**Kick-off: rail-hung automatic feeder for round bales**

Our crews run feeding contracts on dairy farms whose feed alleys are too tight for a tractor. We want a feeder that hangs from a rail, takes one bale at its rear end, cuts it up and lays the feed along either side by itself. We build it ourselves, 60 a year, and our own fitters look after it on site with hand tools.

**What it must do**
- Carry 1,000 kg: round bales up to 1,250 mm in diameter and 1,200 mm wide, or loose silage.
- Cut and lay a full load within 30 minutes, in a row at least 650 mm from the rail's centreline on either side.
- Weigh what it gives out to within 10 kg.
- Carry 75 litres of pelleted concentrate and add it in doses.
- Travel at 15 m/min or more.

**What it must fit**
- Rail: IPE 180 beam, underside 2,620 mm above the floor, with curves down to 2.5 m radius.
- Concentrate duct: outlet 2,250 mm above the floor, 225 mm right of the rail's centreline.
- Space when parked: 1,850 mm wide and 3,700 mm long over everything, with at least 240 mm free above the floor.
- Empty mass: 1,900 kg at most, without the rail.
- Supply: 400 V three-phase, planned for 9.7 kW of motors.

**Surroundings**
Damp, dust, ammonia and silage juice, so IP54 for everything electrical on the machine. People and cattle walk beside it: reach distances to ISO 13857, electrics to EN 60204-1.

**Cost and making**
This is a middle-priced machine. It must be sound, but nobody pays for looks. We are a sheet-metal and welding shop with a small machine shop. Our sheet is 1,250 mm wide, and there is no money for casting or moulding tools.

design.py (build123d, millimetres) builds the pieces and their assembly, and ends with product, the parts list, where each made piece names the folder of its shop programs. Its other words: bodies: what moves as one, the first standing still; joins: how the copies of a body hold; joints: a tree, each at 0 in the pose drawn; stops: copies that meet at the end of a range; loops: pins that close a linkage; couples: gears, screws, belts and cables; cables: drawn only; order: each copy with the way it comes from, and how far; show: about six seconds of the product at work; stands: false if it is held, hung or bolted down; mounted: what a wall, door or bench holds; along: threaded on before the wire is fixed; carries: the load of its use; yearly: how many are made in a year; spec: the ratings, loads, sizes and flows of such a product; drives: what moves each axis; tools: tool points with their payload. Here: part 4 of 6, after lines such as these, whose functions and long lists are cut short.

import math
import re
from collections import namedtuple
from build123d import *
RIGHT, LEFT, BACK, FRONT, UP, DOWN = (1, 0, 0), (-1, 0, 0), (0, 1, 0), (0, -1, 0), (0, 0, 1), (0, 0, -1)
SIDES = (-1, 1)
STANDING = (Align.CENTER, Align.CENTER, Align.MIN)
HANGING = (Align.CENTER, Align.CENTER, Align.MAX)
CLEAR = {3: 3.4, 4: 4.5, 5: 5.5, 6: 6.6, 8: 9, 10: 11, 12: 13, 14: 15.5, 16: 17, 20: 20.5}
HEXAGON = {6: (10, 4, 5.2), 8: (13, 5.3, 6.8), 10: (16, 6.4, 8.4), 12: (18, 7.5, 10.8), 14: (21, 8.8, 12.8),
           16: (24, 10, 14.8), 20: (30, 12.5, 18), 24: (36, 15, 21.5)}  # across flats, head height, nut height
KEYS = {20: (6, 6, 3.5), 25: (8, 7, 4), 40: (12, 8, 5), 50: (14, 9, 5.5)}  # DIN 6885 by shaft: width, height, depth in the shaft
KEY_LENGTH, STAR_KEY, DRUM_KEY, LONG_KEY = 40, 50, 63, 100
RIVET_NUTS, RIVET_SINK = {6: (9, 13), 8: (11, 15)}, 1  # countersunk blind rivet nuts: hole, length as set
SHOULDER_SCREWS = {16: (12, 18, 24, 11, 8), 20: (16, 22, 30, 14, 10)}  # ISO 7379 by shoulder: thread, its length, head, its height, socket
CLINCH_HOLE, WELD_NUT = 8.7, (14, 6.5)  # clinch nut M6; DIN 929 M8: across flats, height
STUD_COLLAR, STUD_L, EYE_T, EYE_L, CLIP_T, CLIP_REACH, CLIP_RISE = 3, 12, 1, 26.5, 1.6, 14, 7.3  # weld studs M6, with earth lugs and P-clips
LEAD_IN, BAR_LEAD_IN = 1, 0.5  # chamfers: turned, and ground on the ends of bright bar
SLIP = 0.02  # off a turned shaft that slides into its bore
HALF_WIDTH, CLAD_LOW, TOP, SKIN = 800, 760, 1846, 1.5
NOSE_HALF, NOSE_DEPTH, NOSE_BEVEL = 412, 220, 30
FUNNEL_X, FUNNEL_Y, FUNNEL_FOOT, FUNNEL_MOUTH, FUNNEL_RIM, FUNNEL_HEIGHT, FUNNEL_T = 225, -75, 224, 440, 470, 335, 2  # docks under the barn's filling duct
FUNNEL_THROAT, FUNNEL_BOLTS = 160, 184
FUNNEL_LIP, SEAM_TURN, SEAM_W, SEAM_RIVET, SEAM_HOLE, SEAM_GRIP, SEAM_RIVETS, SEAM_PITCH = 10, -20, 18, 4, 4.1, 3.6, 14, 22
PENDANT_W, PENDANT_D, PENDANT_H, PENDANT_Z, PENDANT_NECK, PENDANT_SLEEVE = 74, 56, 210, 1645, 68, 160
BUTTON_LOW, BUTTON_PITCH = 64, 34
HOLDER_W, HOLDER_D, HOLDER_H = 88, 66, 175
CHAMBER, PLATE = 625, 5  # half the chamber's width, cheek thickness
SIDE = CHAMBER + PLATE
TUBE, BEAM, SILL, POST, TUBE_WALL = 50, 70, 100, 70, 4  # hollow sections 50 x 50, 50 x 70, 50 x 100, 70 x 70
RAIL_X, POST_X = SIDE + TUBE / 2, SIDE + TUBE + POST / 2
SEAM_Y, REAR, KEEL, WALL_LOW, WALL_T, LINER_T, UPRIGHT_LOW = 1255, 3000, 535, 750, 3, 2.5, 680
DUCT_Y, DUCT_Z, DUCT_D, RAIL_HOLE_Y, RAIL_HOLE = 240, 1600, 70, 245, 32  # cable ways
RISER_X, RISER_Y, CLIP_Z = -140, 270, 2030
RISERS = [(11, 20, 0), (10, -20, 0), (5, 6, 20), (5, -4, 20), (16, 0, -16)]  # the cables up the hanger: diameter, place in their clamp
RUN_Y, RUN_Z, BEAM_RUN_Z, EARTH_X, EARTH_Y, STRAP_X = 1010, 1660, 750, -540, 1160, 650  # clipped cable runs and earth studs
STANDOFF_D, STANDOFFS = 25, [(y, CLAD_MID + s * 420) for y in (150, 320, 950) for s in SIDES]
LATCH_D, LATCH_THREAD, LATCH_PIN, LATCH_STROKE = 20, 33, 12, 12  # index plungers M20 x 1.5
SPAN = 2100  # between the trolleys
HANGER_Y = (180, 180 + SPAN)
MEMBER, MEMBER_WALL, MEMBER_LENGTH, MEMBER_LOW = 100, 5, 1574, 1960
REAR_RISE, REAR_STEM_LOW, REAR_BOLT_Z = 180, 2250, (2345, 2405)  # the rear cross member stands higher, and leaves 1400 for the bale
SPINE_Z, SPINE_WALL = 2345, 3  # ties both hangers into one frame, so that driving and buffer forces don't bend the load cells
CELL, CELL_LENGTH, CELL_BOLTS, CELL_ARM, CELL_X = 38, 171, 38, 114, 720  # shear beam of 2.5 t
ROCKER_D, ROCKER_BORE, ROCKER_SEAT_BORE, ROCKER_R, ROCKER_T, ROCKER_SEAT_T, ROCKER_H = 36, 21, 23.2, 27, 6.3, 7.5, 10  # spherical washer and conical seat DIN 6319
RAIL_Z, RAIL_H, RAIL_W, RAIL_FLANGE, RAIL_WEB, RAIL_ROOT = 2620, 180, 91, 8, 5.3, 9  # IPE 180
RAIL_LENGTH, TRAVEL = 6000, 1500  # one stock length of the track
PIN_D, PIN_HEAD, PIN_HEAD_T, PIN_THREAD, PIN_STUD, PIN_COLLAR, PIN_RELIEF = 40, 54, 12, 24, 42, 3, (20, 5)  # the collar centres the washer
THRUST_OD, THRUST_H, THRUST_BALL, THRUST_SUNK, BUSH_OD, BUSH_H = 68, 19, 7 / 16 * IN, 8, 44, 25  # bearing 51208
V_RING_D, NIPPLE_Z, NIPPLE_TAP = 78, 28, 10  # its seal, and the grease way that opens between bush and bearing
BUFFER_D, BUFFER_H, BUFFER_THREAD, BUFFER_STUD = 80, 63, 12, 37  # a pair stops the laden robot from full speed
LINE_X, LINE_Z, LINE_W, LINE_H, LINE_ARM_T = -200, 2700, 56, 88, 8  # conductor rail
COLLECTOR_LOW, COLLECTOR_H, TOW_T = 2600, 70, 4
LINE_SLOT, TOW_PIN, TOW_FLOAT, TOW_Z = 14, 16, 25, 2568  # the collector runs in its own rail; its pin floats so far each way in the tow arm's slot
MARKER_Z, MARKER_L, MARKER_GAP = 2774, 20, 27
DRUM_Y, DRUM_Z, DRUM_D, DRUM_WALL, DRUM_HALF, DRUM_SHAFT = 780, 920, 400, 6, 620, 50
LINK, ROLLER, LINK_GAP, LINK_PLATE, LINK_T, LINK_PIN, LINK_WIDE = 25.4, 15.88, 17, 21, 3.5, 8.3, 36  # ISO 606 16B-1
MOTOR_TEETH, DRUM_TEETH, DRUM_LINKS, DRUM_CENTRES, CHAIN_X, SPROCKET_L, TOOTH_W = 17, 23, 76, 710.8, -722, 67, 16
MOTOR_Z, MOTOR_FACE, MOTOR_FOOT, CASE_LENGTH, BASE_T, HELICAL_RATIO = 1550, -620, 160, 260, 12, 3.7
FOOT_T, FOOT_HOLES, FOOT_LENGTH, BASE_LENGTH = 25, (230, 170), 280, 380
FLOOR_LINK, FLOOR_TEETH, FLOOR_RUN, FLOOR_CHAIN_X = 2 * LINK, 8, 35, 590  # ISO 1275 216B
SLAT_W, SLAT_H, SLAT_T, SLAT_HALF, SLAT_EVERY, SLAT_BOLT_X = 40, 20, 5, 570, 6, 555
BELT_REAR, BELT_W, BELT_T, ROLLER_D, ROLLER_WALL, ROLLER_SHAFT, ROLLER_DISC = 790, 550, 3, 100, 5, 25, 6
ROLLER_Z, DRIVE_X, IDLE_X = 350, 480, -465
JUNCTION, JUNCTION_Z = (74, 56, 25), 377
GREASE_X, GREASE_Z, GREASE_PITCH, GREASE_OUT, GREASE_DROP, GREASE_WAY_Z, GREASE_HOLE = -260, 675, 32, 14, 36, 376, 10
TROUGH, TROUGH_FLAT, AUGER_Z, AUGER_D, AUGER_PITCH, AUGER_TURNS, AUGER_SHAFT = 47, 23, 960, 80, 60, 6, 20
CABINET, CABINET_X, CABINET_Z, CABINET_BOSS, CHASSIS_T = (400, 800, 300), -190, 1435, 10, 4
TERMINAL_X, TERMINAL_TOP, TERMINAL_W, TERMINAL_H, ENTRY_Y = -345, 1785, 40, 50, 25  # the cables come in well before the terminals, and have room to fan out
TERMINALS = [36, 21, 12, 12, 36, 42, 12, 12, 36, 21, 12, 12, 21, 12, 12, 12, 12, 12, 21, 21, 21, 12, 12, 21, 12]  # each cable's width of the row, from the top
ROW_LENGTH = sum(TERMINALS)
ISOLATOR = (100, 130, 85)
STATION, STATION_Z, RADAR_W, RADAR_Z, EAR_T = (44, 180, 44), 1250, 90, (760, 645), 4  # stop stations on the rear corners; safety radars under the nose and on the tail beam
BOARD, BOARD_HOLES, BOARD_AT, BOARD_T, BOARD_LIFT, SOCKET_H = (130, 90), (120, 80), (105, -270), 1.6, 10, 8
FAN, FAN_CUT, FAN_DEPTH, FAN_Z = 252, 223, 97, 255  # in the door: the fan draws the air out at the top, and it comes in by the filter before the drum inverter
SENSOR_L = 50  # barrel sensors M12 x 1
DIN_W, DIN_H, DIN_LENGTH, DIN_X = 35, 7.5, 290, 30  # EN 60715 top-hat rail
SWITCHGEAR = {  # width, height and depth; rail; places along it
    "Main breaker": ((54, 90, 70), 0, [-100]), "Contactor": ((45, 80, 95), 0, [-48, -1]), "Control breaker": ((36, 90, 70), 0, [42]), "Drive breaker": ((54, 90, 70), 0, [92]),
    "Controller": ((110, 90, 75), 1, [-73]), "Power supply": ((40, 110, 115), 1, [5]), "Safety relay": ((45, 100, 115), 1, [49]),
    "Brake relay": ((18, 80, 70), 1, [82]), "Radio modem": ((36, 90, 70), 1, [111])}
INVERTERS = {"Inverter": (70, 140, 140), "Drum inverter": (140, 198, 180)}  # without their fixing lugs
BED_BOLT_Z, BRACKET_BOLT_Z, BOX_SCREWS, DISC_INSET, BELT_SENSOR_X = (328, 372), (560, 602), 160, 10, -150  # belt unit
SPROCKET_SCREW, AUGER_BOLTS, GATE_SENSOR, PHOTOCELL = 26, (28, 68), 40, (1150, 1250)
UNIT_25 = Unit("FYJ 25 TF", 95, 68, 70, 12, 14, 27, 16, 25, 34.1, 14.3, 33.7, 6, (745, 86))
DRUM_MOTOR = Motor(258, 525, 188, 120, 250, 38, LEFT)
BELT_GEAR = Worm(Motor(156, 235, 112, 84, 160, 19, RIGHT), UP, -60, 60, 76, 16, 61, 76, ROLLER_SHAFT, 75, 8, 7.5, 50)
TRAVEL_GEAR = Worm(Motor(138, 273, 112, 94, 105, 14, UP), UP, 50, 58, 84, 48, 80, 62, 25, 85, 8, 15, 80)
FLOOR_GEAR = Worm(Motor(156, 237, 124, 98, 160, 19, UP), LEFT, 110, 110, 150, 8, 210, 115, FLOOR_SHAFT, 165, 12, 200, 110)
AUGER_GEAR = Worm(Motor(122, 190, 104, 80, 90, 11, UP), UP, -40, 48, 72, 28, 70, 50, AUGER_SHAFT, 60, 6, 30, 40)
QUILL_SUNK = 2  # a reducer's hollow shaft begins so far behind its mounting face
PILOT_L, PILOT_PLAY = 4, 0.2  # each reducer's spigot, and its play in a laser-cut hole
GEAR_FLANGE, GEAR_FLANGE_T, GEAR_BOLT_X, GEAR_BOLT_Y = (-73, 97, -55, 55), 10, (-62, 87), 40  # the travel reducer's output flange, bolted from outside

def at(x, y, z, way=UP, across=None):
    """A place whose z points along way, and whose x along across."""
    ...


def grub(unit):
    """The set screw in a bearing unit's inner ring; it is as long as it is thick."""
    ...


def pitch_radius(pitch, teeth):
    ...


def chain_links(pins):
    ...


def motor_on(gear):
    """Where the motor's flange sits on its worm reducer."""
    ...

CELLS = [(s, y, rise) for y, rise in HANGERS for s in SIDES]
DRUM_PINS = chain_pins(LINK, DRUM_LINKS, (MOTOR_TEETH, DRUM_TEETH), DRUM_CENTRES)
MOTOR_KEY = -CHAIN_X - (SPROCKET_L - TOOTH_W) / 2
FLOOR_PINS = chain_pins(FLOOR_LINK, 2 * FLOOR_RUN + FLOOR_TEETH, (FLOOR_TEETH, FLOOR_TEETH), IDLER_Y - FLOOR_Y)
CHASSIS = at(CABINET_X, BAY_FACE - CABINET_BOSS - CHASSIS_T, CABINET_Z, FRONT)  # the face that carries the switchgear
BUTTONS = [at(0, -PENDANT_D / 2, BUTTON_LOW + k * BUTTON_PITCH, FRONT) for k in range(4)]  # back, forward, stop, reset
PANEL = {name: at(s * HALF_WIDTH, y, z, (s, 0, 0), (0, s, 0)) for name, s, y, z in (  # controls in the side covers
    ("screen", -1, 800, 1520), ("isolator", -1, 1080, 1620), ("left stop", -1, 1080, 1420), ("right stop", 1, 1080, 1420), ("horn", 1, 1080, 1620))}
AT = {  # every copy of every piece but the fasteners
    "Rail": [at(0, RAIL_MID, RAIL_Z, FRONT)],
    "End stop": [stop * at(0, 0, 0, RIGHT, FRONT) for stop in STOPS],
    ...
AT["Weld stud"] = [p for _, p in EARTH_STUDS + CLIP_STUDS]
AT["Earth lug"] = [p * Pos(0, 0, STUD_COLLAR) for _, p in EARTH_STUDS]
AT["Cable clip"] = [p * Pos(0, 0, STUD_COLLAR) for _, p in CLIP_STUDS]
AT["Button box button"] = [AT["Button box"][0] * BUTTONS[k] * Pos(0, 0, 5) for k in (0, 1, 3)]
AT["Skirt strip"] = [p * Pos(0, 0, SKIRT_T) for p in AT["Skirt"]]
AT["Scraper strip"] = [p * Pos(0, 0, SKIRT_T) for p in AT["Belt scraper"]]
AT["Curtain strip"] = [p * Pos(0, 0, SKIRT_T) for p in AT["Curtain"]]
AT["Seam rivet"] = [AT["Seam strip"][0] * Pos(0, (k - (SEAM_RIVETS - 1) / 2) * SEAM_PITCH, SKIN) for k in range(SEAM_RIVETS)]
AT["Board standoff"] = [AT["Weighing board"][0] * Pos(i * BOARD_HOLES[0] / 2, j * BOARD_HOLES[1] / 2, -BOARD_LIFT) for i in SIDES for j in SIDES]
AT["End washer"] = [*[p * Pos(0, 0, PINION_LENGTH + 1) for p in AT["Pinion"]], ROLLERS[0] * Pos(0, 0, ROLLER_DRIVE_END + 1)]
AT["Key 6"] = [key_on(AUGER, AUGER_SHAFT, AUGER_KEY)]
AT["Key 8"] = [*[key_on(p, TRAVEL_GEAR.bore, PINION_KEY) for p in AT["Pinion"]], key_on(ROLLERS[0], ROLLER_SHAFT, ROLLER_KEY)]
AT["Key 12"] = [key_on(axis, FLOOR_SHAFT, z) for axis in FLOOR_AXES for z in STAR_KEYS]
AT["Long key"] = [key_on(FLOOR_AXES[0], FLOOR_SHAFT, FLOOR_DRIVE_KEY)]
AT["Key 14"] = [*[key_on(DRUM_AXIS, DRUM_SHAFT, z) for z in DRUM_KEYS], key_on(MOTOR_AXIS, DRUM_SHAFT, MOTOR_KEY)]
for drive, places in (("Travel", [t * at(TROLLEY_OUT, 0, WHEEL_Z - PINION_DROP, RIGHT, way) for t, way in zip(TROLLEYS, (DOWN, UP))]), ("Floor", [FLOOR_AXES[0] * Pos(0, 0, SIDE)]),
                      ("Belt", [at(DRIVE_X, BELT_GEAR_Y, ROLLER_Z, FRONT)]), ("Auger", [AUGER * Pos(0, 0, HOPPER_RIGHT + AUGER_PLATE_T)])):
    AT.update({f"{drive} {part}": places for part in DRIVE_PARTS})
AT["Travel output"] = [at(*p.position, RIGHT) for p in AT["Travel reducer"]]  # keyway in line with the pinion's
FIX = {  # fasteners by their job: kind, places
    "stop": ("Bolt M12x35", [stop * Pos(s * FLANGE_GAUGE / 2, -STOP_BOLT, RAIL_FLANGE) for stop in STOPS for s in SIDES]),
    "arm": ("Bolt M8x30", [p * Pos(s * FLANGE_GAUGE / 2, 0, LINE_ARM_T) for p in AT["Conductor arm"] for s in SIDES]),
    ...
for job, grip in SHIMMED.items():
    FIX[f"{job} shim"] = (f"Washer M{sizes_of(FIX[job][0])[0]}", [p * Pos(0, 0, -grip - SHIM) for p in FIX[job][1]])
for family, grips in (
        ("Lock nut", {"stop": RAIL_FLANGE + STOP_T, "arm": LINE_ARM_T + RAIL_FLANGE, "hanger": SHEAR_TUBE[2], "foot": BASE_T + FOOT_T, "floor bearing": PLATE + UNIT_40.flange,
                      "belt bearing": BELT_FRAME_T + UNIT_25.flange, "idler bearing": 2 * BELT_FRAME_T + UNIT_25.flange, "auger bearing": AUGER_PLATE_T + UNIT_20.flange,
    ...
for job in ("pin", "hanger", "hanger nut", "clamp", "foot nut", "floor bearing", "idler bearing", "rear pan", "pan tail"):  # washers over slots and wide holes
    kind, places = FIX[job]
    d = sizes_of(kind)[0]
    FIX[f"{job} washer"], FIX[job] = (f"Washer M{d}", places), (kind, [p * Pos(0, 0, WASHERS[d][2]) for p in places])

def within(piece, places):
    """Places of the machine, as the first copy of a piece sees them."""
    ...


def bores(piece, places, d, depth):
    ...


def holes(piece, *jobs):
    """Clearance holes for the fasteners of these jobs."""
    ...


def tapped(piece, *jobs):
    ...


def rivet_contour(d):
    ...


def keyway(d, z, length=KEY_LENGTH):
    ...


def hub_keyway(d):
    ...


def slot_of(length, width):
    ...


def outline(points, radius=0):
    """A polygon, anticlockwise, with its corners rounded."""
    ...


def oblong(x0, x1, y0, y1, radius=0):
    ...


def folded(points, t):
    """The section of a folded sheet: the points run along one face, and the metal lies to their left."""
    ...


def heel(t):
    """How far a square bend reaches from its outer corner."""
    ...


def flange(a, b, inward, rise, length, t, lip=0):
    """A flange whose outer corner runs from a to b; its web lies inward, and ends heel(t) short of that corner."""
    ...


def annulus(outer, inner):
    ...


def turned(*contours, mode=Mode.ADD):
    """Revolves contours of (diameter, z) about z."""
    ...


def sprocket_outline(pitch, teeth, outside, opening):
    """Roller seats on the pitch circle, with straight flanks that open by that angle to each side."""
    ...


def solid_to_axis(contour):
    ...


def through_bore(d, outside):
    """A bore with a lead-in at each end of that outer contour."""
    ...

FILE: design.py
def funnel_section():
    return folded([(FUNNEL_THROAT / 2, 0), (FUNNEL_FOOT / 2, 0), (FUNNEL_MOUTH / 2, FUNNEL_HEIGHT), (FUNNEL_RIM / 2 - 1, FUNNEL_HEIGHT + 2),
                   (FUNNEL_RIM / 2, FUNNEL_HEIGHT + FUNNEL_LIP)], FUNNEL_T)


def make_funnel():
    with BuildPart() as funnel:
        revolve(Plane.XZ * funnel_section(), Axis.Z)
        holes("Funnel", "funnel")
        bores("Funnel", AT["Seam rivet"], SEAM_HOLE, 3 * FUNNEL_T)
    return funnel.part


def make_seam_strip():
    with BuildPart() as strip:
        Box(SEAM_W, SEAM_RIVETS * SEAM_PITCH, SKIN, align=STANDING)
        bores("Seam strip", AT["Seam rivet"], SEAM_HOLE, SKIN)
    return strip.part


def make_button_box_holder():
    half = HOLDER_W / 2
    with BuildPart() as holder:
        extrude(Plane.XY.offset(heel(SKIN)) * folded([(half, -HOLDER_D), (half, 0), (-half, 0), (-half, -HOLDER_D)], SKIN), HOLDER_H)
        flange((6 - half, 0, 0), (half - 6, 0, 0), UP, FRONT, HOLDER_D, SKIN, lip=14)
    return holder.part


# ======== Cabinet

def make_chassis_plate():
    with BuildPart() as plate:
        extrude(oblong(15 - CABINET[0] / 2, CABINET[0] / 2 - 15, 20 - CABINET[1] / 2, CABINET[1] / 2 - 8, 5), -CHASSIS_T)
        holes("Chassis plate", "cabinet")
        tapped("Chassis plate", "din", "inverter", "drum inverter", "terminal")
        bores("Chassis plate", AT["Board standoff"], 3, CHASSIS_T)
    return plate.part


def make_weighing_board():
    with BuildPart() as board:
        Box(*BOARD, BOARD_T, align=STANDING)
        with GridLocations(*BOARD_HOLES, 2, 2):
            Hole(1.6)
    return board.part


# ======== Bought: fasteners

def hexagon(flats, height):
    extrude(outline([tuple(Vector(flats / math.sqrt(3), 0).rotate(Axis.Z, 60 * k))[:2] for k in range(6)]), height)


def make_bolt(d, length):
    with BuildPart() as bolt:
        hexagon(*HEXAGON[d][:2])
        Cylinder(d / 2, length, align=HANGING)
    return bolt.part


def make_screw(d, length):
    head = 1.9 * d if d < 6 else 1.75 * d
    with BuildPart() as screw:
        turned([(0, -length), (d, -length), (d, 0), (head, 0), (head, 0.1 * d), (0.8 * head, 0.33 * d), (0.42 * head, 0.55 * d), (0, 0.55 * d)])
        with BuildSketch(Plane.XY.offset(0.55 * d)):
            RegularPolygon(0.33 * d, 6)
        extrude(amount=-0.35 * d, mode=Mode.SUBTRACT)
    return screw.part


def make_set_screw(d, length):
    with BuildPart() as screw:
        Cylinder(d / 2, length, align=HANGING)
        with BuildSketch():
            RegularPolygon(0.29 * d, 6)
        extrude(amount=-0.39 * d, mode=Mode.SUBTRACT)
    return screw.part


def make_nut(d, insert=False, thin=False):
    flats, _, height = HEXAGON[d]
    with BuildPart() as nut:
        hexagon(flats, d / 2 if thin else height)
        if insert:
            with Locations((0, 0, height)):
                Cone(0.47 * flats, 0.4 * flats, 0.3 * d, align=STANDING)
        Hole(d / 2)
    return nut.part


def make_clinch_nut():
    with BuildPart() as nut:
        turned([(6, -0.9), (CLINCH_HOLE, -0.9), (CLINCH_HOLE, 0), (11, 0), (11, 4), (6, 4)])
    return nut.part


def make_rivet_nut(d):
    with BuildPart() as nut:  # without the collar that setting folds behind the wall
        turned(rivet_contour(d), [(d + 1, 0), (d + 1, d - RIVET_NUTS[d][1]), (d, d - RIVET_NUTS[d][1]), (d, -RIVET_NUTS[d][1])])
    return nut.part


def make_weld_nut():
    with BuildPart() as nut:
        hexagon(*WELD_NUT)
        Hole(4)
    return nut.part


def make_weld_stud():
    with BuildPart() as stud:
        Cylinder(6, STUD_COLLAR, align=STANDING)
        Cylinder(3, STUD_COLLAR + STUD_L, align=STANDING)
    return stud.part


def make_earth_lug():
    with BuildPart() as lug:
        extrude(annulus(12, 6.4), EYE_T)
        extrude(oblong(4, 14, -2.8, 2.8), EYE_T)
        with Locations(at(EYE_L, 0, STUD_COLLAR, RIGHT)):
            Cylinder(3.35, 13.5, align=HANGING)
    return lug.part


def make_cable_clip():
    with BuildPart() as clip:
        extrude(oblong(-7, CLIP_REACH, -7.5, 7.5), CLIP_T)
        extrude(at(CLIP_REACH, 0, CLIP_RISE, FRONT) * annulus(14.4, 10), 7.5, both=True)
        Hole(3.2)
    return clip.part


def make_ring(outer, inner, thick):
    with BuildPart() as part:
        extrude(annulus(outer, inner), thick)
    return part.part


def make_circlip(outer, inner, thick):
    with BuildPart() as clip:
        extrude(annulus(outer, inner), -thick)
        with Locations((outer / 2, 0)):
            Box(outer / 2, 0.15 * outer, 10, mode=Mode.SUBTRACT)
    return clip.part


def make_key(d, length=KEY_LENGTH):
    with BuildPart() as key:
        extrude(slot_of(length, KEYS[d][0]), KEYS[d][1])
    return key.part

def make_shoulder_screw(shoulder, length):
    d, reach, head, height, socket = SHOULDER_SCREWS[shoulder]
    with BuildPart() as screw:
        turned([(0, -reach), (d, -reach), (d, 0), (shoulder, 0), (shoulder, length), (head, length), (head, length + height), (0, length + height)])
        with BuildSketch(Plane.XY.offset(length + height)):
            RegularPolygon(socket / 2, 6, major_radius=False)
        extrude(amount=-0.75 * socket, mode=Mode.SUBTRACT)
    return screw.part


ROCKER_CENTRE = ROCKER_T - math.sqrt(ROCKER_R ** 2 - (ROCKER_BORE / 2) ** 2)


def make_rocker_washer():
    with BuildPart() as washer:
        extrude(annulus(ROCKER_D, ROCKER_BORE), ROCKER_H)
        with Locations((0, 0, ROCKER_CENTRE)):
            Sphere(ROCKER_R, mode=Mode.INTERSECT)
    return washer.part


def make_rocker_seat():
    apex = ROCKER_CENTRE + ROCKER_R / math.cos(math.radians(30))
    with BuildPart() as seat:
        extrude(Plane.XY.offset(ROCKER_H) * annulus(ROCKER_D, ROCKER_SEAT_BORE), -ROCKER_SEAT_T)
        Cone(apex * math.tan(math.radians(60)), 0, apex, align=STANDING, mode=Mode.SUBTRACT)
    return seat.part


def make_seam_rivet():
    with BuildPart() as rivet:  # DIN 660, as set
        Cylinder(SEAM_RIVET / 2, SEAM_GRIP, align=HANGING)
        with BuildSketch(Plane.XZ):
            with BuildLine():
                RadiusArc((3.5, 0), (0, 2.4), -3.75)
                Polyline((0, 2.4), (0, 0), (3.5, 0))
            make_face()
        mirror(revolve(axis=Axis.Z), Plane.XY.offset(-SEAM_GRIP / 2))
    return rivet.part


def make_grease_nipple():
    with BuildPart() as nipple:
        hexagon(7, 3)
        turned([(0, -5.5), (6, -5.5), (6, 3), (5, 4.4), (5, 5.8), (6.5, 6.8), (6.5, 8), (3.2, 10.5), (0, 10.5)])
    return nipple.part


def make_board_standoff():
    with BuildPart() as standoff:
        hexagon(5.5, BOARD_LIFT)
        Cylinder(1.5, 6, align=HANGING)
        with Locations((0, 0, BOARD_LIFT)):
            Cylinder(1.5, 7, align=HANGING, mode=Mode.SUBTRACT)
    return standoff.part


def make_grommet(d, sheet):
    with BuildPart() as grommet:
        turned([(d - 4, 3), (d + 4, 3), (d + 4, 0), (d, 0), (d, -sheet), (d + 2, -sheet), (d - 1, -sheet - 3), (d - 4, -sheet - 3)])
    return grommet.part


def make_plug(w, h, wall):
    with BuildPart() as plug:
        extrude(oblong(-w / 2, w / 2, -h / 2, h / 2, 2 * wall), 3)
        extrude(oblong(wall - w / 2, w / 2 - wall, wall - h / 2, h / 2 - wall, wall), -14)
        Box(w - 2 * wall - 6, h - 2 * wall - 6, 14, align=HANGING, mode=Mode.SUBTRACT)
    return plug.part


def make_grease_block():
    with BuildPart() as block:
        Box(3 * GREASE_PITCH, 30, 20, align=STANDING)
        with GridLocations(GREASE_PITCH, 1, 3, 1):
            Cylinder(5.5, 25, align=STANDING)  # nipples, DIN 71412
            Cylinder(3.2, 33, align=STANDING)
            with Locations(at(0, -GREASE_DROP, GREASE_OUT, BACK)):
                Cylinder(5.5, GREASE_DROP, align=STANDING)  # unions
        holes("Grease block", "grease")
    return block.part


def make_cable_clamp():
    reach = RISER_Y - HANGER_Y[0] - MEMBER / 2
    with BuildPart() as clamp:
        extrude(oblong(0, 62, -12, 12, 3), 3)
        Box(20, 24, 8, align=STANDING)
        with Locations(at(0, 0, reach, FRONT)):
            Cylinder(DUCT_D / 2, 24)
        for d, x, y in RISERS:
            bores("Cable clamp", [Pos(RISER_X + x, RISER_Y + y, CLIP_Z + 12)], d, 24)
        holes("Cable clamp", "cable clamp")
    return clamp.part


# ======== Bought: bearings, chains, belt

def make_bearing_housing(unit):
    with BuildPart() as housing:
        with BuildSketch():
            RectangleRounded(unit.side, unit.side, (unit.side - unit.bolts) / 2)
        extrude(amount=unit.flange)
        with Locations((0, 0, unit.flange)):
            Cone(unit.hub / 2 - 0.5, 0.46 * unit.hub, unit.high - unit.flange, align=STANDING)
        with Locations(at(0, 0, (unit.flange + unit.high) / 2 + 1, FRONT)):
            Cylinder(3, unit.hub / 2 + 7, align=STANDING)  # grease nipple
        with Locations((0, 0, 0), (0, 0, unit.high + 2)):
            Cylinder(0.35 * unit.hub, 12, mode=Mode.SUBTRACT)  # down to the lip seals
        Hole(unit.rim / 2 + 0.05)
        with GridLocations(unit.bolts, unit.bolts, 2, 2):
            Hole(unit.hole / 2)
    return housing.part


def make_bearing_ring(unit):
    with BuildPart() as inner:
        extrude(Plane.XY.offset(unit.middle - unit.short) * annulus(unit.rim, unit.bore), unit.ring)
        with Locations(grub(unit)):
            Cylinder(unit.grub / 2, 3 * unit.grub, mode=Mode.SUBTRACT)
    return inner.part


def make_thrust_washer(outer, bore):
    with BuildPart() as washer:
        extrude(annulus(outer, bore), (THRUST_H - 0.55 * THRUST_BALL) / 2)
        fillet(washer.edges().group_by(Axis.Z)[0], 0.6)
        with Locations((0, 0, THRUST_H / 2 + 0.02 * (THRUST_BALL - 1))):
            Torus((PIN_D + THRUST_OD) / 4, 0.52 * THRUST_BALL, mode=Mode.SUBTRACT)
    return washer.part


def make_thrust_bearing_balls():
    middle = (PIN_D + THRUST_OD) / 2
    with BuildPart() as balls:
        extrude(annulus(middle + 1.16 * THRUST_BALL, middle - 1.16 * THRUST_BALL), 0.175 * THRUST_BALL, both=True)
        with PolarLocations(middle / 2, 13):
            Sphere(THRUST_BALL / 2)
    return balls.part


def make_swivel_seal():
    """A V-ring, stretched over the thrust bearing's upper washer; its lip runs on the yoke."""
    bore, height = 0.975 * THRUST_OD, THRUST_H - THRUST_SUNK
    with BuildPart() as seal:
        turned([(bore, height), (bore, 5), (THRUST_OD, 3), (V_RING_D - 2, 0), (V_RING_D, 0), (V_RING_D, 0.6), (THRUST_OD + 3, 4), (V_RING_D, 4), (V_RING_D, 7), (THRUST_OD + 4, height)])
    return seal.part


def make_sprocket(teeth):
    with BuildPart() as sprocket:
        extrude(sprocket_outline(LINK, teeth, round(2 * pitch_radius(LINK, teeth)) + 10, 22), TOOTH_W / 2, both=True)
        Cylinder(48, SPROCKET_L - TOOTH_W / 2, align=STANDING)
        Hole(DRUM_SHAFT / 2)
        hub_keyway(DRUM_SHAFT)
        with Locations(at(0, 0, SPROCKET_SCREW, BACK)):
            Cylinder(5, 60, align=STANDING, mode=Mode.SUBTRACT)
    return sprocket.part


def chain_link(pitch, outer, tab=0):
    """tab: the side on which a bent attachment reaches over a slat."""
    gap = LINK_GAP / 2 + outer * (LINK_T + 0.3)
    with BuildPart() as link:
        for s in SIDES:
            extrude(Plane.XY.offset(s * gap) * slot_of(pitch + LINK_PLATE, LINK_PLATE), s * LINK_T)
        with GridLocations(pitch, 1, 2, 1):
            Cylinder(*((LINK_PIN / 2, LINK_WIDE) if outer else (ROLLER / 2, LINK_GAP)))
            if not outer:
                Hole(LINK_PIN / 2 + 0.05)
        if tab:
            reach = FLOOR_CHAIN_X - SLAT_BOLT_X
            extrude(Plane.XY.offset(tab * gap) * oblong(-SLAT_W / 2, SLAT_W / 2, SLAT_H / 2, SLAT_H / 2 + LINK_T), tab * (reach + 12 - gap))
            with Locations(at(0, 0, tab * reach, BACK)):
                Hole(CLEAR[8] / 2)
    return link.part.solid()


def make_drum_chain():
    links = [chain_link(LINK, outer) for outer in (0, 1)]
    return Part([links[k % 2].moved(place) for k, place in enumerate(chain_links(DRUM_PINS))])


def make_floor_chain(side):
    links, carrier = [chain_link(FLOOR_LINK, outer) for outer in (0, 1)], chain_link(FLOOR_LINK, 1, -side)
    return Part([(carrier if k % SLAT_EVERY == 1 else links[k % 2]).moved(place) for k, place in enumerate(chain_links(FLOOR_PINS))])


def make_cross_belt():
    with BuildPart() as belt:
        with BuildSketch():
            SlotCenterToCenter(DRIVE_X - IDLE_X, ROLLER_D + 2 * BELT_T)
            SlotCenterToCenter(DRIVE_X - IDLE_X, ROLLER_D, mode=Mode.SUBTRACT)
        extrude(amount=BELT_W / 2, both=True)
    return belt.part


def make_auger_flight():
    with BuildSketch() as blade:
        add(annulus(AUGER_D, AUGER_SHAFT + 0.2))
        add(outline([(0, -3), (AUGER_D, -12), (AUGER_D, 12), (0, 3)]), mode=Mode.INTERSECT)
    with BuildPart() as flight:
        add(Solid.extrude_linear_with_rotation(blade.face(), (0, 0, 0), (0, 0, AUGER_TURNS * AUGER_PITCH), 360 * AUGER_TURNS))
    return flight.part


# ======== Bought: gearmotors

def terminal_box(motor):
    """The middle of a motor's terminal box, and the tip of its cable gland."""
    middle = Vector(0, (motor.reach + motor.d / 2) / 2 - 3, 0.2 * motor.d + motor.box / 2)
    return middle, middle + Vector(motor.gland) * (motor.box / 2 + 20)


def stator(motor):
    """A finned three-phase motor with its fan cowl; the flange lies at z = 0."""
    d, cowl = motor.d, motor.length - 0.55 * motor.d
    middle, tip = terminal_box(motor)
    with BuildPart() as housing:
        turned([(0, 0), (motor.flange, 0), (motor.flange, 9), (0.72 * d, 9), (0.72 * d, 0.1 * d), (0.96 * d, 0.14 * d), (0.96 * d, 0.2 * d), (0.88 * d, 0.2 * d),
                (0.88 * d, cowl), (d, cowl), (d, motor.length), (0, motor.length)])
        fillet(housing.edges().group_by(Axis.Z)[-1], 0.09 * d)
        with BuildSketch(Plane.XY.offset(0.2 * d)), PolarLocations(0.45 * d, 32):
            Rectangle(0.056 * d, 0.022 * d)
        extrude(amount=cowl - 0.2 * d)
        with Locations((0, motor.reach, middle.Z)):
            Box(motor.box - 4, motor.reach - 0.36 * d, motor.box - 4, align=(Align.CENTER, Align.MAX, Align.CENTER))
            Box(motor.box, 6, motor.box, align=(Align.CENTER, Align.MAX, Align.CENTER))
        with Locations(at(0, motor.reach, middle.Z, BACK)), GridLocations(motor.box - 16, motor.box - 16, 2, 2):
            Cylinder(4, 5)  # the lid's screws
        with BuildSketch(Plane.XY.offset(9)), PolarLocations(0.42 * motor.flange, 4, 45):
            RegularPolygon(0.05 * motor.flange, 6, rotation=30)  # flange bolts
        extrude(amount=6)
        with Locations(at(*tip, motor.gland)):
            Cylinder(0.07 * d, 24, align=HANGING)
        turned([(0, 0), (motor.shaft + 0.1, 0), (motor.shaft + 0.1, 0.2 * d), (0.52 * d, 0.2 * d), (0.52 * d, cowl + 0.1 * d), (motor.shaft + 0.1, cowl + 0.1 * d),
                (motor.shaft + 0.1, cowl + 0.24 * d), (0.9 * d, cowl + 0.24 * d), (0.9 * d, motor.length - 4), (0, motor.length - 4)], mode=Mode.SUBTRACT)  # rotor, bearings, fan
        with Locations((0, 0, motor.length)), PolarLocations(0.25 * d, 12):
            Box(0.24 * d, 0.045 * d, 10, mode=Mode.SUBTRACT)
    return housing.part


def rotor(motor, nose):
    """The motor's rotor and fan; nose is the contour of the worm or pinion in front of the flange."""
    d, cowl = motor.d, motor.length - 0.55 * motor.d
    with BuildPart() as shaft:
        turned([(0, nose[0][1])], nose, [(motor.shaft, 0.2 * d + 0.1), (0.51 * d, 0.2 * d + 0.1), (0.51 * d, cowl + 0.1 * d - 0.1), (motor.shaft, cowl + 0.1 * d - 0.1),
                                         (motor.shaft, motor.length - 8), (0, motor.length - 8)])
        with Locations((0, 0, cowl + 0.37 * d)), PolarLocations(0, 3):
            Box(0.8 * d, 3, 0.16 * d)
    return shaft.part


def make_worm_motor(gear):
    housing = stator(gear.motor)
    with BuildPart() as motor:
        add(motor_on(gear) * housing)
    return motor.part


def worm_d(gear):
    return 0.44 * abs(gear.offset)


def make_worm_rotor(gear):
    journal, half = gear.motor.shaft, 0.45 * abs(gear.offset)
    shaft = rotor(gear.motor, [(journal, 8 - gear.neck - gear.tail), (journal, -gear.neck - half), (worm_d(gear), -gear.neck - half),
                               (worm_d(gear), half - gear.neck), (journal, half - gear.neck)])
    with BuildPart() as worm:
        add(motor_on(gear) * shaft)
    return worm.part


def quill(gear, play):
    """The contour of a reducer's hollow shaft with its worm wheel."""
    journal, wheel, middle = 1.6 * gear.bore + play, 2 * abs(gear.offset) - worm_d(gear) - 1 + 30 * play, gear.foot + gear.width / 2
    half = 0.15 * gear.width + play
    return [(journal, 0 if play else QUILL_SUNK), (journal, middle - half), (wheel, middle - half), (wheel, middle + half), (journal, middle + half), (journal, gear.foot + gear.width)]


def make_worm_output(gear):
    with BuildPart() as output:
        turned(quill(gear, 0), through_bore(gear.bore, quill(gear, 0))[::-1])
        hub_keyway(gear.bore)
    return output.part


def make_worm_reducer(gear):
    middle, barrel = gear.foot + gear.width / 2, max(abs(gear.offset) + 4, 48)
    with BuildPart() as case:
        with Locations((0, 0, middle)):
            Cylinder(gear.radius, gear.width - 6)
        fillet(case.edges().filter_by(GeomType.CIRCLE), 0.1 * gear.radius)
        Cylinder(gear.circle / 2 + 1.3 * gear.thread, middle, align=STANDING)
        Cylinder(1.2 * gear.bore, gear.foot + gear.width - 1, align=STANDING)
        extrude(Plane.XY.offset(gear.foot + gear.width) * annulus(2.1 * gear.bore, gear.bore), -3, mode=Mode.SUBTRACT)  # down to the shaft seal
        with Locations((0, 0, gear.foot + gear.width - 3)), PolarLocations(0.75 * gear.radius, 8, 22.5):
            Cylinder(0.06 * gear.radius, 4)  # the cover's screws
        spigot = gear.pilot - 2 * SLIP
        turned([(1.7 * gear.bore, 0), (1.7 * gear.bore, -PILOT_L), (spigot - 2 * LEAD_IN, -PILOT_L), (spigot, LEAD_IN - PILOT_L), (spigot, 0)])
        extrude(Plane.XZ.offset(gear.tail) * oblong(gear.offset - barrel / 2, gear.offset + barrel / 2, gear.foot + 2, gear.foot + gear.width - 2, 6), -gear.tail - gear.neck)
        with Locations(motor_on(gear)):
            Cylinder(gear.motor.flange / 2, 8, align=HANGING)
            if gear.ratio > 100:
                Cylinder(0.44 * gear.motor.flange, 85, align=HANGING)  # helical first stage
            Cylinder(gear.motor.shaft / 2 + 0.05, gear.neck + gear.tail - 6, align=HANGING, mode=Mode.SUBTRACT)
            with Locations((0, 0, -gear.neck)):
                Cylinder(worm_d(gear) / 2 + 2, abs(gear.offset), mode=Mode.SUBTRACT)
        if gear is TRAVEL_GEAR:
            extrude(oblong(*GEAR_FLANGE, 10), GEAR_FLANGE_T)
            holes("Travel reducer", "travel gear")
        else:
            with PolarLocations(gear.circle / 2, 4, 45):
                Cylinder(gear.thread / 2, 2 * gear.thread, align=STANDING, mode=Mode.SUBTRACT)
        turned(quill(gear, 0.1), solid_to_axis(quill(gear, 0.1)), mode=Mode.SUBTRACT)
    return case.part


HELICAL_OUTPUT = [(DRUM_SHAFT + 10, 0), (DRUM_SHAFT + 10, 150), (190, 150), (190, 200)]


def make_drum_reducer():
    with BuildPart() as case:
        extrude(oblong(-95, 95, -MOTOR_FOOT + 5, 60, 10), CASE_LENGTH - 12)
        turned([(0, 0), (150, 0), (170, 80), (220, 140), (220, CASE_LENGTH - 12), (DRUM_MOTOR.flange, CASE_LENGTH - 12), (DRUM_MOTOR.flange, CASE_LENGTH), (0, CASE_LENGTH)])
        extrude(Plane.XY.offset(15) * oblong(-FOOT_LENGTH / 2, FOOT_LENGTH / 2, -MOTOR_FOOT, FOOT_T - MOTOR_FOOT), CASE_LENGTH - 30)
        turned([(0, 0)], [(d + 0.1, z - 0.1 * bool(z)) for d, z in HELICAL_OUTPUT[:2]], [(196, 149.9), (196, 200.1), (80, 200.1), (80, CASE_LENGTH), (0, CASE_LENGTH)], mode=Mode.SUBTRACT)
        holes("Drum reducer", "foot")
    return case.part


def make_drum_output():
    nose = TOOTH_W / 2 - CHAIN_X + MOTOR_FACE
    with BuildPart() as output:
        turned([(0, nose), (DRUM_SHAFT, nose), (DRUM_SHAFT, 0)], [(d, -z) for d, z in HELICAL_OUTPUT], [(0, -HELICAL_OUTPUT[-1][1])])
        keyway(DRUM_SHAFT, MOTOR_KEY + MOTOR_FACE, DRUM_KEY)
    return output.part


def make_drum_rotor():
    return rotor(DRUM_MOTOR, [(52, HELICAL_OUTPUT[-1][1] + 0.2 - CASE_LENGTH), (52, -10), (DRUM_MOTOR.shaft, -10)])


# ======== Bought: track

def make_rail():
    with BuildPart() as rail:
        with BuildSketch() as section:
            add(oblong(-RAIL_W / 2, RAIL_W / 2, 0, RAIL_H))
            for s in SIDES:
                add(oblong(s * RAIL_WEB / 2, s * RAIL_W, RAIL_FLANGE, RAIL_H - RAIL_FLANGE, RAIL_ROOT), mode=Mode.SUBTRACT)
        extrude(section.sketch, RAIL_LENGTH / 2, both=True)
        holes("Rail", "stop", "arm")
    return rail.part


def make_conductor_rail():
    with BuildPart() as line:
        with BuildSketch(Plane.XZ):
            add(oblong(-LINE_W / 2, LINE_W / 2, 0, LINE_H, 5))
            add(oblong(5 - LINE_W / 2, LINE_W / 2 - 5, 5, LINE_H - 5), mode=Mode.SUBTRACT)
            Rectangle(LINE_SLOT, 12, mode=Mode.SUBTRACT)
        extrude(amount=RAIL_LENGTH / 2, both=True)
        with Locations(*within("Conductor rail", [p * Pos(LINE_X, 0, 0) for p in AT["Conductor arm"]])):  # hanger clamps
            Box(LINE_W - 12, 40, RAIL_Z + RAIL_H - LINE_Z - LINE_H, align=HANGING)
            Cylinder(4, 11, align=HANGING, mode=Mode.SUBTRACT)
    return line.part


def make_collector():
    rise = LINE_Z - COLLECTOR_LOW
    with BuildPart() as collector:
        extrude(oblong(-35, 35, -50, 115, 6), COLLECTOR_H)
        Box(LINE_SLOT - 2, 90, rise + 10, align=STANDING)
        Cylinder(TOW_PIN / 2, COLLECTOR_LOW - TOW_Z + TOW_FLOAT + 5, align=HANGING)
        with Locations((0, 0, rise + LINE_H / 2)):
            Box(LINE_W - 10.4, 180, LINE_H - 10.4)  # carriage with five carbon brushes, drawn over its guide rollers
        with Locations((0, 85, 0)):
            Cylinder(16, 30, align=HANGING)  # cable gland M25
    return collector.part


def make_line_feed():
    cap = make_plug(LINE_W, LINE_H, 5)
    with BuildPart() as feed:
        add(cap)
        extrude(oblong(-LINE_W / 2, LINE_W / 2, -LINE_H / 2, LINE_H / 2, 10), 110)
        Cylinder(16, 140, align=STANDING)  # gland for the barn's supply
    return feed.part


def make_buffer():
    with BuildPart() as buffer:
        Cylinder(BUFFER_D / 2, BUFFER_H, align=STANDING)
        Cylinder(BUFFER_THREAD / 2, BUFFER_STUD, align=HANGING)
    return buffer.part


def make_block(w, h, d, radius=2):
    with BuildPart() as block:
        extrude(oblong(-w / 2, w / 2, -h / 2, h / 2, radius), d)
    return block.part


def make_latch_body():
    with BuildPart() as body:
        hexagon(22, 10)
        Cylinder(LATCH_D / 2, LATCH_THREAD, align=HANGING)
        Hole(LATCH_PIN / 2 + 0.05)
        with Locations((0, 0, -20)):
            Cylinder(8, LATCH_STROKE + 4, align=STANDING, mode=Mode.SUBTRACT)
    return body.part


def make_latch_pin():
    d, tip = LATCH_PIN, -LATCH_THREAD - LATCH_STROKE
    with BuildPart() as pin:
        turned([(0, tip), (d - 2, tip), (d, tip + 1), (d, -20), (15.6, -20), (15.6, -16), (d, -16), (d, 10.3), (20, 10.3), (21, 20), (33, 29), (33, 34), (22, 42.3), (0, 42.3)])
    return pin.part


# ======== Bought: electrics

def make_button_box():
    with BuildPart() as box:
        Box(PENDANT_W, PENDANT_D, PENDANT_H, align=STANDING)
        fillet(box.edges(), 7)
        with BuildSketch(Plane.XY.offset(PENDANT_H)):
            RectangleRounded(58, 40, 8)
        with BuildSketch(Plane.XY.offset(PENDANT_H + PENDANT_NECK)):
            RectangleRounded(50, 40, 8)
        loft()
    return box.part


def make_button_box_sleeve():
    ribs = 8
    with BuildPart() as sleeve:
        for k in range(ribs):
            with Locations((0, 0, PENDANT_H + PENDANT_NECK + k * PENDANT_SLEEVE / ribs)):
                Cone(20 - 1.4 * k, 19.4 - 1.4 * k, PENDANT_SLEEVE / ribs, align=STANDING)
    return sleeve.part


def make_button_box_stop():
    with BuildPart() as stop:
        with Locations(BUTTONS[2] * Pos(0, 0, 5)):
            Cylinder(9, 8, align=STANDING)
            with Locations((0, 0, 8)):
                Cone(18, 16, 10, align=STANDING)
    return stop.part


def make_button_box_collars():
    with BuildPart() as collars:
        with Locations(*BUTTONS):
            Cylinder(15.5, 5, align=STANDING)
        with Locations(BUTTONS[0] * Pos(0, 1.5 * BUTTON_PITCH, 0)):
            Box(12, 3 * BUTTON_PITCH, 1, align=STANDING)
    return collars.part


def make_button_box_button():
    with BuildPart() as button:
        Cone(9.5, 8.5, 4, align=STANDING)
    return button.part


def make_cabinet():
    w, h, d = CABINET
    with BuildPart() as cabinet:
        extrude(oblong(-w / 2, w / 2, -h / 2, h / 2, 4), d - 20)
        extrude(Plane.XY.offset(SKIN) * oblong(SKIN - w / 2, w / 2 - SKIN, SKIN - h / 2, h / 2 - SKIN, 2.5), d, mode=Mode.SUBTRACT)
        with Locations(*within("Cabinet", [p * Pos(0, 0, -CHASSIS_T) for p in FIX["cabinet"][1]])):
            Cylinder(10, CABINET_BOSS, align=HANGING)
        holes("Cabinet", "cabinet")
        with Locations(within("Cabinet", [at(CABINET_X - w / 2, ENTRY_Y, TERMINAL_TOP - ROW_LENGTH / 2, LEFT)])[0]):
            Box(40, ROW_LENGTH + 24, 12, align=STANDING)  # entry frame with a clamping grommet for each cable
        for k, (d, *_) in enumerate(FIELD_CABLES):
            bores("Cabinet", [entry(k) * Pos(0, 0, 12)], d, 15)
    return cabinet.part


def make_cabinet_door():
    w, h, d = CABINET
    with BuildPart() as door:
        extrude(Plane.XY.offset(d - 20) * oblong(-w / 2, w / 2, -h / 2, h / 2, 4), 20)
        extrude(Plane.XY.offset(d - 20) * oblong(SKIN - w / 2, w / 2 - SKIN, SKIN - h / 2, h / 2 - SKIN, 2.5), 20 - SKIN, mode=Mode.SUBTRACT)
        with Locations((w / 2 - 35, 0, d)), GridLocations(1, 500, 1, 2):
            Cylinder(14, 6, align=STANDING)  # quarter-turn locks
        with Locations((0, 0, d)), GridLocations(1, 2 * FAN_Z, 1, 2):
            Box(FAN_CUT, FAN_CUT, 10, mode=Mode.SUBTRACT)
    return door.part


def make_vent(fan):
    with BuildPart() as vent:  # without louvres and filter mat
        extrude(oblong(-FAN / 2, FAN / 2, -FAN / 2, FAN / 2, 4), 6)
        Box(FAN_CUT - 0.4, FAN_CUT - 0.4, FAN_DEPTH if fan else 22, align=HANGING)
        extrude(Plane.XZ * outline([(s * x, z) for s in SIDES for x, z in [(FAN_CUT / 2 + 0.6, -SKIN), (FAN_CUT / 2 - 0.2, -SKIN - 5)][::s]]), 20, both=True)  # catches
        Cylinder(FAN_CUT / 2 - 12, FAN_DEPTH, align=HANGING, mode=Mode.SUBTRACT)
        with GridLocations(1, 30, 1, 6):
            Box(FAN_CUT - 24, 26, 8, align=STANDING, mode=Mode.SUBTRACT)
        if fan:
            with Locations((0, 0, 25 - FAN_DEPTH)):
                Cylinder(40, 46)
                with PolarLocations(70, 7):
                    Box(66, 2, 40, rotation=(35, 0, 0))
    return vent.part


def make_din_rail():
    half = [(DIN_W / 2, DIN_H), (12.5, DIN_H), (12.5, 1)], [(13.5, 0), (13.5, DIN_H - 1), (DIN_W / 2, DIN_H - 1)]
    right = half[1] + half[0]
    with BuildPart() as rail:
        extrude(Plane.YZ * outline(right + [(-y, z) for y, z in right[::-1]]), DIN_LENGTH / 2, both=True)
        holes("DIN rail", "din")
    return rail.part


def make_module(piece):
    """A device that clips on the DIN rail, with its terminals on both shoulders."""
    w, h, d = SWITCHGEAR[piece][0]
    right = [(DIN_W / 2, 0), (DIN_W / 2, -1), (DIN_W / 2 - 0.5, -1), (DIN_W / 2 + 0.5, -4), (h / 2, -4), (h / 2, 0.7 * d), (h / 4, 0.7 * d), (h / 4, d)]
    with BuildPart() as module:
        extrude(Plane.YZ * outline(right + [(-y, z) for y, z in right[::-1]]), w / 2, both=True)
        with Locations((0, 0, 0.7 * d)), GridLocations(12, 0.75 * h, max(w // 14, 1), 2):
            Cylinder(2.5, 8, mode=Mode.SUBTRACT)
    return module.part


def make_inverter(piece):
    w, h, d = INVERTERS[piece]
    with BuildPart() as inverter:
        Box(w, h + 32, 3, align=STANDING)
        extrude(oblong(-w / 2, w / 2, -h / 2, h / 2, 3), d)
        with Locations((0, 0, 26)), GridLocations(10, 1, w // 10 - 1, 1):
            Box(6, h + 2, 40, mode=Mode.SUBTRACT)  # heat sink
        with Locations((0, h / 6, d)):
            Box(50, 45, 4, align=STANDING)  # keypad
        holes(piece, piece.lower())
    return inverter.part


def make_terminal_row():
    with BuildPart() as row:
        Box(30, ROW_LENGTH + 32, 3, align=STANDING)
        for k, width in enumerate(TERMINALS):
            with Locations((0, level_of(k) - TERMINAL_TOP + ROW_LENGTH / 2)):
                Box(TERMINAL_W, width - 1, TERMINAL_H, align=STANDING)
        holes("Terminal row", "terminal")
    return row.part


def make_junction_box():
    w, h, d = JUNCTION
    with BuildPart() as box:
        extrude(oblong(-w / 2, w / 2, -h / 2, h / 2, 3), d)
        extrude(oblong(-w / 2 - 12, w / 2 + 12, -12, 2, 3), 3)
        extrude(oblong(-4, 28, h / 2, h / 2 + 30), 16)  # cable entry
        holes("Junction box", "junction")
    return box.part


def make_panel_head(w, h, d, knob=()):
    """The front of a control for a 22 mm panel hole; knob is the contour that stands on its bezel."""
    with BuildPart() as head:
        extrude(oblong(-w / 2, w / 2, -h / 2, h / 2, min(12, 0.45 * w)), d)
        Cylinder(11, 14, align=HANGING)
        if knob:
            turned(knob, solid_to_axis(knob))
    return head.part


def make_panel_body(w, h, d):
    with BuildPart() as body:
        extrude(oblong(-w / 2, w / 2, -h / 2, h / 2, 3), d)
        Cylinder(11, 15, align=STANDING, mode=Mode.SUBTRACT)
    return body.part


def make_rear_station():
    w, h, d = STATION
    with BuildPart() as station:
        extrude(oblong(-w / 2, w / 2, -h / 2, h / 2, 5), d)
        extrude(oblong(-12, 12, -h / 2 - 20, h / 2 + 20, 5), EAR_T)
        with Locations((0, -h / 4, d)):
            Cylinder(14, 6, align=STANDING)  # held down, it runs the floor to draw a bale in
        holes("Rear station", "station")
    return station.part


def make_rear_station_stop():
    with BuildPart() as stop:
        with Locations((0, STATION[1] / 4, STATION[2])):
            Cylinder(11, 16, align=STANDING)
            with Locations((0, 0, 16)):
                Cone(20, 16, 14, align=STANDING)
    return stop.part


def make_safety_radar():
    with BuildPart() as radar:
        extrude(Plane.YZ * outline([(-12, 0), (48, 0), (48, 44), (-12, 22)], 2), RADAR_W / 2, both=True)  # its face looks 20 degrees down
        extrude(oblong(-RADAR_W / 2 - 20, RADAR_W / 2 + 20, -9, 9, 4), EAR_T)
        holes("Safety radar", "radar")
    return radar.part


def make_sensor():
    with BuildPart() as sensor:
        turned([(0, 0), (12, 0), (12, 42), (9, 42), (9, SENSOR_L), (0, SENSOR_L)])
    return sensor.part


# ======== Cables

def level_of(k):
    """The height of the k-th cable's terminals."""
    return TERMINAL_TOP - sum(TERMINALS[:k]) - TERMINALS[k] / 2


def entry(k):
    """The k-th grommet in the cabinet's left wall."""
    return at(CABINET_X - CABINET[0] / 2, ENTRY_Y, level_of(k), LEFT)


def from_row(k):
    """Forward off the terminals, and out through that grommet."""
    x = TERMINAL_X + TERMINAL_W / 2 - 8
    return [(x, CHASSIS.position.Y - TERMINAL_H, level_of(k)), (x, ENTRY_Y, level_of(k)), (LANE, ENTRY_Y, level_of(k))]


def lead(place, point, way, run):
    """The last straight of a cable, which ends at that point of a piece."""
    return [(place * Pos(Vector(point) + Vector(way) * k)).position for k in (run, 0)]


def to_motor(place, motor, run):
    return lead(place, terminal_box(motor)[1], motor.gland, run)


def to_gear(name, gear, run, k=0):
    return to_motor(AT[f"{name} motor"][k] * motor_on(gear), gear.motor, run)


def to_sensor(piece, run=25, k=0):
    return lead(AT[piece][k], (0, 0, SENSOR_L), UP, run)


def to_lug(k, run):
    return lead(AT["Earth lug"][k], (EYE_L, 0, STUD_COLLAR), RIGHT, run)


def duct(s, y, z, out=RAIL_X):
    """Through the grommet in a cheek."""
    return [(s * (CHAMBER - 75), DUCT_Y + y, DUCT_Z + z), (s * out, DUCT_Y + y, DUCT_Z + z)]


def across(y, z, out=RAIL_X):
    """Behind cabinet and hopper, and out through the right cheek."""
    return [(LANE, DUCT_Y + y, DUCT_Z + z), duct(1, y, z, out)[1]]


def riser(k, z):
    """Up through the lid and the clamp behind the front cross member."""
    (_, x, y), level = RISERS[k], level_of(k)
    return [(LANE, RISER_Y + y, level), (RISER_X + x, RISER_Y + y, level), (RISER_X + x, RISER_Y + y, z)]


def clipped(s, shift):
    """Through the three clips on a cheek, clear of the drum's chain."""
    x = s * (SIDE + STUD_COLLAR + CLIP_RISE)
    return [(x, 440, RUN_Z + shift), (x, RUN_Y + shift, RUN_Z + shift), (x, RUN_Y + shift, 1380)]


def over_standoffs(d, y, z, depth, to):
    """Out through the left cheek, and back along the cover on its upper standoffs, above the chain."""
    out, level = HALF_WIDTH - SKIN - depth, STANDOFFS[-1][1] + (STANDOFF_D + d + 1) / 2
    return [*duct(-1, y, z, out), (-out, DUCT_Y + y, level), (-out, to, level)]


def conduit(s, x, y, z):
    """Up into a top rail, back along its inside, and out to height z."""
    x, level = s * RAIL_X + x, TOP - BEAM / 2 - y
    return [(x, RAIL_HOLE_Y + y, 1700), (x, RAIL_HOLE_Y + y, level), (x, RAIL_HOLE_Y + SPAN, level), (x, RAIL_HOLE_Y + SPAN, z)]


def cell_loop(k, x):
    """Up out of the top rail, and in a slack loop to a load cell."""
    (s, y, rise), gland = CELLS[k], lead(AT["Load cell"][k], (0, CELL_BOLTS + 12, 0), BACK, 22)
    x, low, top, front = s * RAIL_X + x, LOOP_LOW + rise, LOOP_TOP + rise, gland[0].Y
    inner, outer = (s * side for side in LOOP_X)
    return [(x, y - HANGER_Y[0] + RAIL_HOLE_Y, low), (x, front + 20, low), (inner, front + 20, low), (inner, front + 20, top), (outer, front, top), (outer, front, gland[0].Z), *gland]


def to_station(k, end, run, x=0):
    """Into the top (end = 1) or the bottom of a rear station."""
    return lead(AT["Rear station"][k], (x, end * STATION[1] / 2, 30), (0, end, 0), run)


def to_rear(k, x, y):
    """Through a top rail, back along its top, and down the end upright."""
    s, level = SIDES[k], TOP + 35
    return [*conduit(s, x, y, level)[1:], (s * RAIL_X + x, REAR - 200, level), *to_station(k, 1, level - STATION_Z - STATION[1] / 2, -10 * s)]


def to_radar(k):
    return lead(AT["Safety radar"][k], (-RADAR_W / 2, 28, 16), LEFT, 60)


def under(points, z):
    return [(points[0].X, points[0].Y, z), *points]


def to_panel(piece, k, half, depth=28):
    return lead(AT[piece][k], (0, -half, depth), FRONT, 90)


def to_isolator(y, z, depth):
    return [*over_standoffs(16, y, z, depth, PANEL["isolator"].position.Y), to_panel("Isolator body", 0, ISOLATOR[1] / 2, depth)[1]]


LANE = -460  # where the cables turn, left of the cabinet
LOOP_X, LOOP_LOW, LOOP_TOP = (612, 684), 1885, 1985
OVER_SPINE = SPINE_Z + MEMBER / 2 + 25
BEAM_RUN_Y = SKIN + TUBE + STUD_COLLAR + CLIP_RISE

FIELD_CABLES = [  # diameter, body at the far end, way there from the terminal row; the ties between the clips are left out
    (11, "front trolley", *riser(0, OVER_SPINE), *under(to_gear("Travel", TRAVEL_GEAR, 50), OVER_SPINE)),
    (10, "body", *riser(1, 2110), (-160, 60, 2110), (-20, -150, 2160), (0, -NOSE_DEPTH - HOLDER_D / 2, 2160),
     (0, -NOSE_DEPTH - HOLDER_D / 2, PENDANT_Z + PENDANT_H + PENDANT_NECK + PENDANT_SLEEVE)),
    (5, "front trolley", *riser(2, 2440), (to_sensor("Tooth sensor")[0].X, RISER_Y + 20, 2440), *under(to_sensor("Tooth sensor"), 2440)),
    (5, "front trolley", *riser(3, MARKER_Z), *to_sensor("Marker sensor", 39)),
    (14, "body", (LANE, 255, level_of(4)), (-340, 255, level_of(4)), *to_motor(AT["Drum motor"][0], DRUM_MOTOR, 64)),
    (16, "body", *to_isolator(-9, 18, 62)),
    (5, "body", *duct(-1, 13, 20, RAIL_X - 3), *cell_loop(0, 3)),
    (5, "body", *duct(-1, 12, 14, RAIL_X - 9), *conduit(-1, 9, 7, TOP)[1:-1], *cell_loop(2, 9)),
    (11, "rear trolley", *duct(-1, 2, 6), *conduit(-1, 0, -3, CLIP_Z + REAR_RISE - 55)[1:],
     *[(RISER_X + RISERS[0][1], RISER_Y + SPAN, z) for z in (CLIP_Z + REAR_RISE - 55, OVER_SPINE)], (260, RISER_Y + SPAN, OVER_SPINE), *under(to_gear("Travel", TRAVEL_GEAR, 50, 1), OVER_SPINE)),
    (8, "body", *duct(-1, 6, -3, RAIL_X + 9), *to_rear(0, -9, 1)),
    (5, "body", *duct(-1, 24, 4, 665), *clipped(-1, 2.4), *to_sensor("Photocell", 30)),
    (5, "body", *duct(-1, 22, -6, 665), *clipped(-1, -2.4), *to_sensor("Drum sensor", 30)),
    (8, "body", *over_standoffs(8, 12, -14, 78, 720), *to_panel("Screen module", 0, 40)),
    (6, "body", *over_standoffs(6, 4, -23, 88, 1000), (-710, 1000, 1530), *to_panel("Contact block", 0, 20)),
    (5, "body", *across(12, 20), *cell_loop(1, 0)),
    (5, "body", *across(2, 22, RAIL_X - 7), *conduit(1, -7, -3, TOP)[1:-1], *cell_loop(3, -7)),
    (6, "body", *across(-10, 12, 770), (770, 600, 1530), *to_panel("Contact block", 1, 20)),
    (6, "body", *across(4, 8, 770), (770, 600, 1680), (770, 1000, 1680), *under(to_panel("Horn body", 0, 15), 1680)[::2]),
    (9, "body", *across(10, -8, 680), *clipped(1, 0), *to_gear("Floor", FLOOR_GEAR, 200)),
    (9, "body", (LANE, 232, level_of(19)), (535, 232, level_of(19)), *under(to_gear("Auger", AUGER_GEAR, 60), level_of(19))[::2]),
    (9, "body", (LANE, 110, 1200), (LANE, 110, BEAM_RUN_Z), (LANE + 100, BEAM_RUN_Y, BEAM_RUN_Z), (275, BEAM_RUN_Y, BEAM_RUN_Z), (275, BEAM_RUN_Y, 560), *to_gear("Belt", BELT_GEAR, 62)),
    (5, "body", (LANE, 130, 1200), (LANE, 130, 770), (185, 130, 770), (185, 150, 600), (185, 192, 520), *lead(AT["Junction box"][0], (28, 42, 8), RIGHT, 157)),
    (5, "body", *to_lug(0, 35)),
    (8, "body", *across(6, -20, RAIL_X + 9), *to_rear(1, 9, 1)),
    (5, "body", (LANE, ENTRY_Y, 830), (-300, ENTRY_Y, 830), *to_radar(0)),
]
OTHER_CABLES = [  # diameter, body at the far end, way
    (16, "collector", *to_isolator(-14, -8, 22)[::-1], (-400, RISER_Y + RISERS[4][2], 1640), *[(RISER_X, RISER_Y + RISERS[4][2], z) for z in (1640, 2190)],
     (RISER_X, HANGER_Y[0] - MEMBER / 2, 2340), *lead(AT["Collector"][0], (0, 85, -30), DOWN, 80)),  # bowed, so that the trolley can swivel
    (5, "body", *lead(AT["Junction box"][0], (-4, 42, 8), LEFT, 100)[::-1], (BELT_SENSOR_X, 133, 400), *to_sensor("Photocell", k=1)),
    (5, "body", *to_station(0, 1, 400, -10)[::-1], (-712, REAR - 25, 1892), *to_sensor("Gate sensor", 40)),
    (5, "body", *to_station(1, -1, 610)[::-1], (560, REAR - TUBE / 2, 550), (450, REAR - TUBE / 2, 620), (200, REAR + 16, 620), *to_radar(1)),
    *[(5, "body", *to_lug(k, run)[::-1], *to_lug(k + 1, run)) for k, run in ((1, 200), (3, 25), (5, 25))],  # earth
]


def from_union(k):
    return lead(AT["Grease block"][0], (k * GREASE_PITCH, -GREASE_DROP, GREASE_OUT), FRONT, 0)[0]


def to_nipple(k):
    return lead(AT["Belt bearing"][k], (0, -UNIT_25.hub / 2 - 7, (UNIT_25.flange + UNIT_25.high) / 2 + 1), FRONT, 40)


GREASE_LINES = [  # nylon tube to the belt bearings that covers and gearmotor hide
    (from_union(-1), (-292, 166, 485), (-256, 160, 440), (-256, 160, 400), (-330, 170, 395), *to_nipple(2)),
    (from_union(0), (GREASE_X, 166, GREASE_WAY_Z), (GREASE_X, BELT_REAR + 25, GREASE_WAY_Z), (-330, BELT_REAR + 25, GREASE_WAY_Z), *to_nipple(3)),
    (from_union(1), (-185, 172, 630), (-185, 194, 470), (-20, 194, 440), (175, 194, 450), (190, 154, 450), (258, 154, 440), (350, 178, 385), *to_nipple(0)),
]
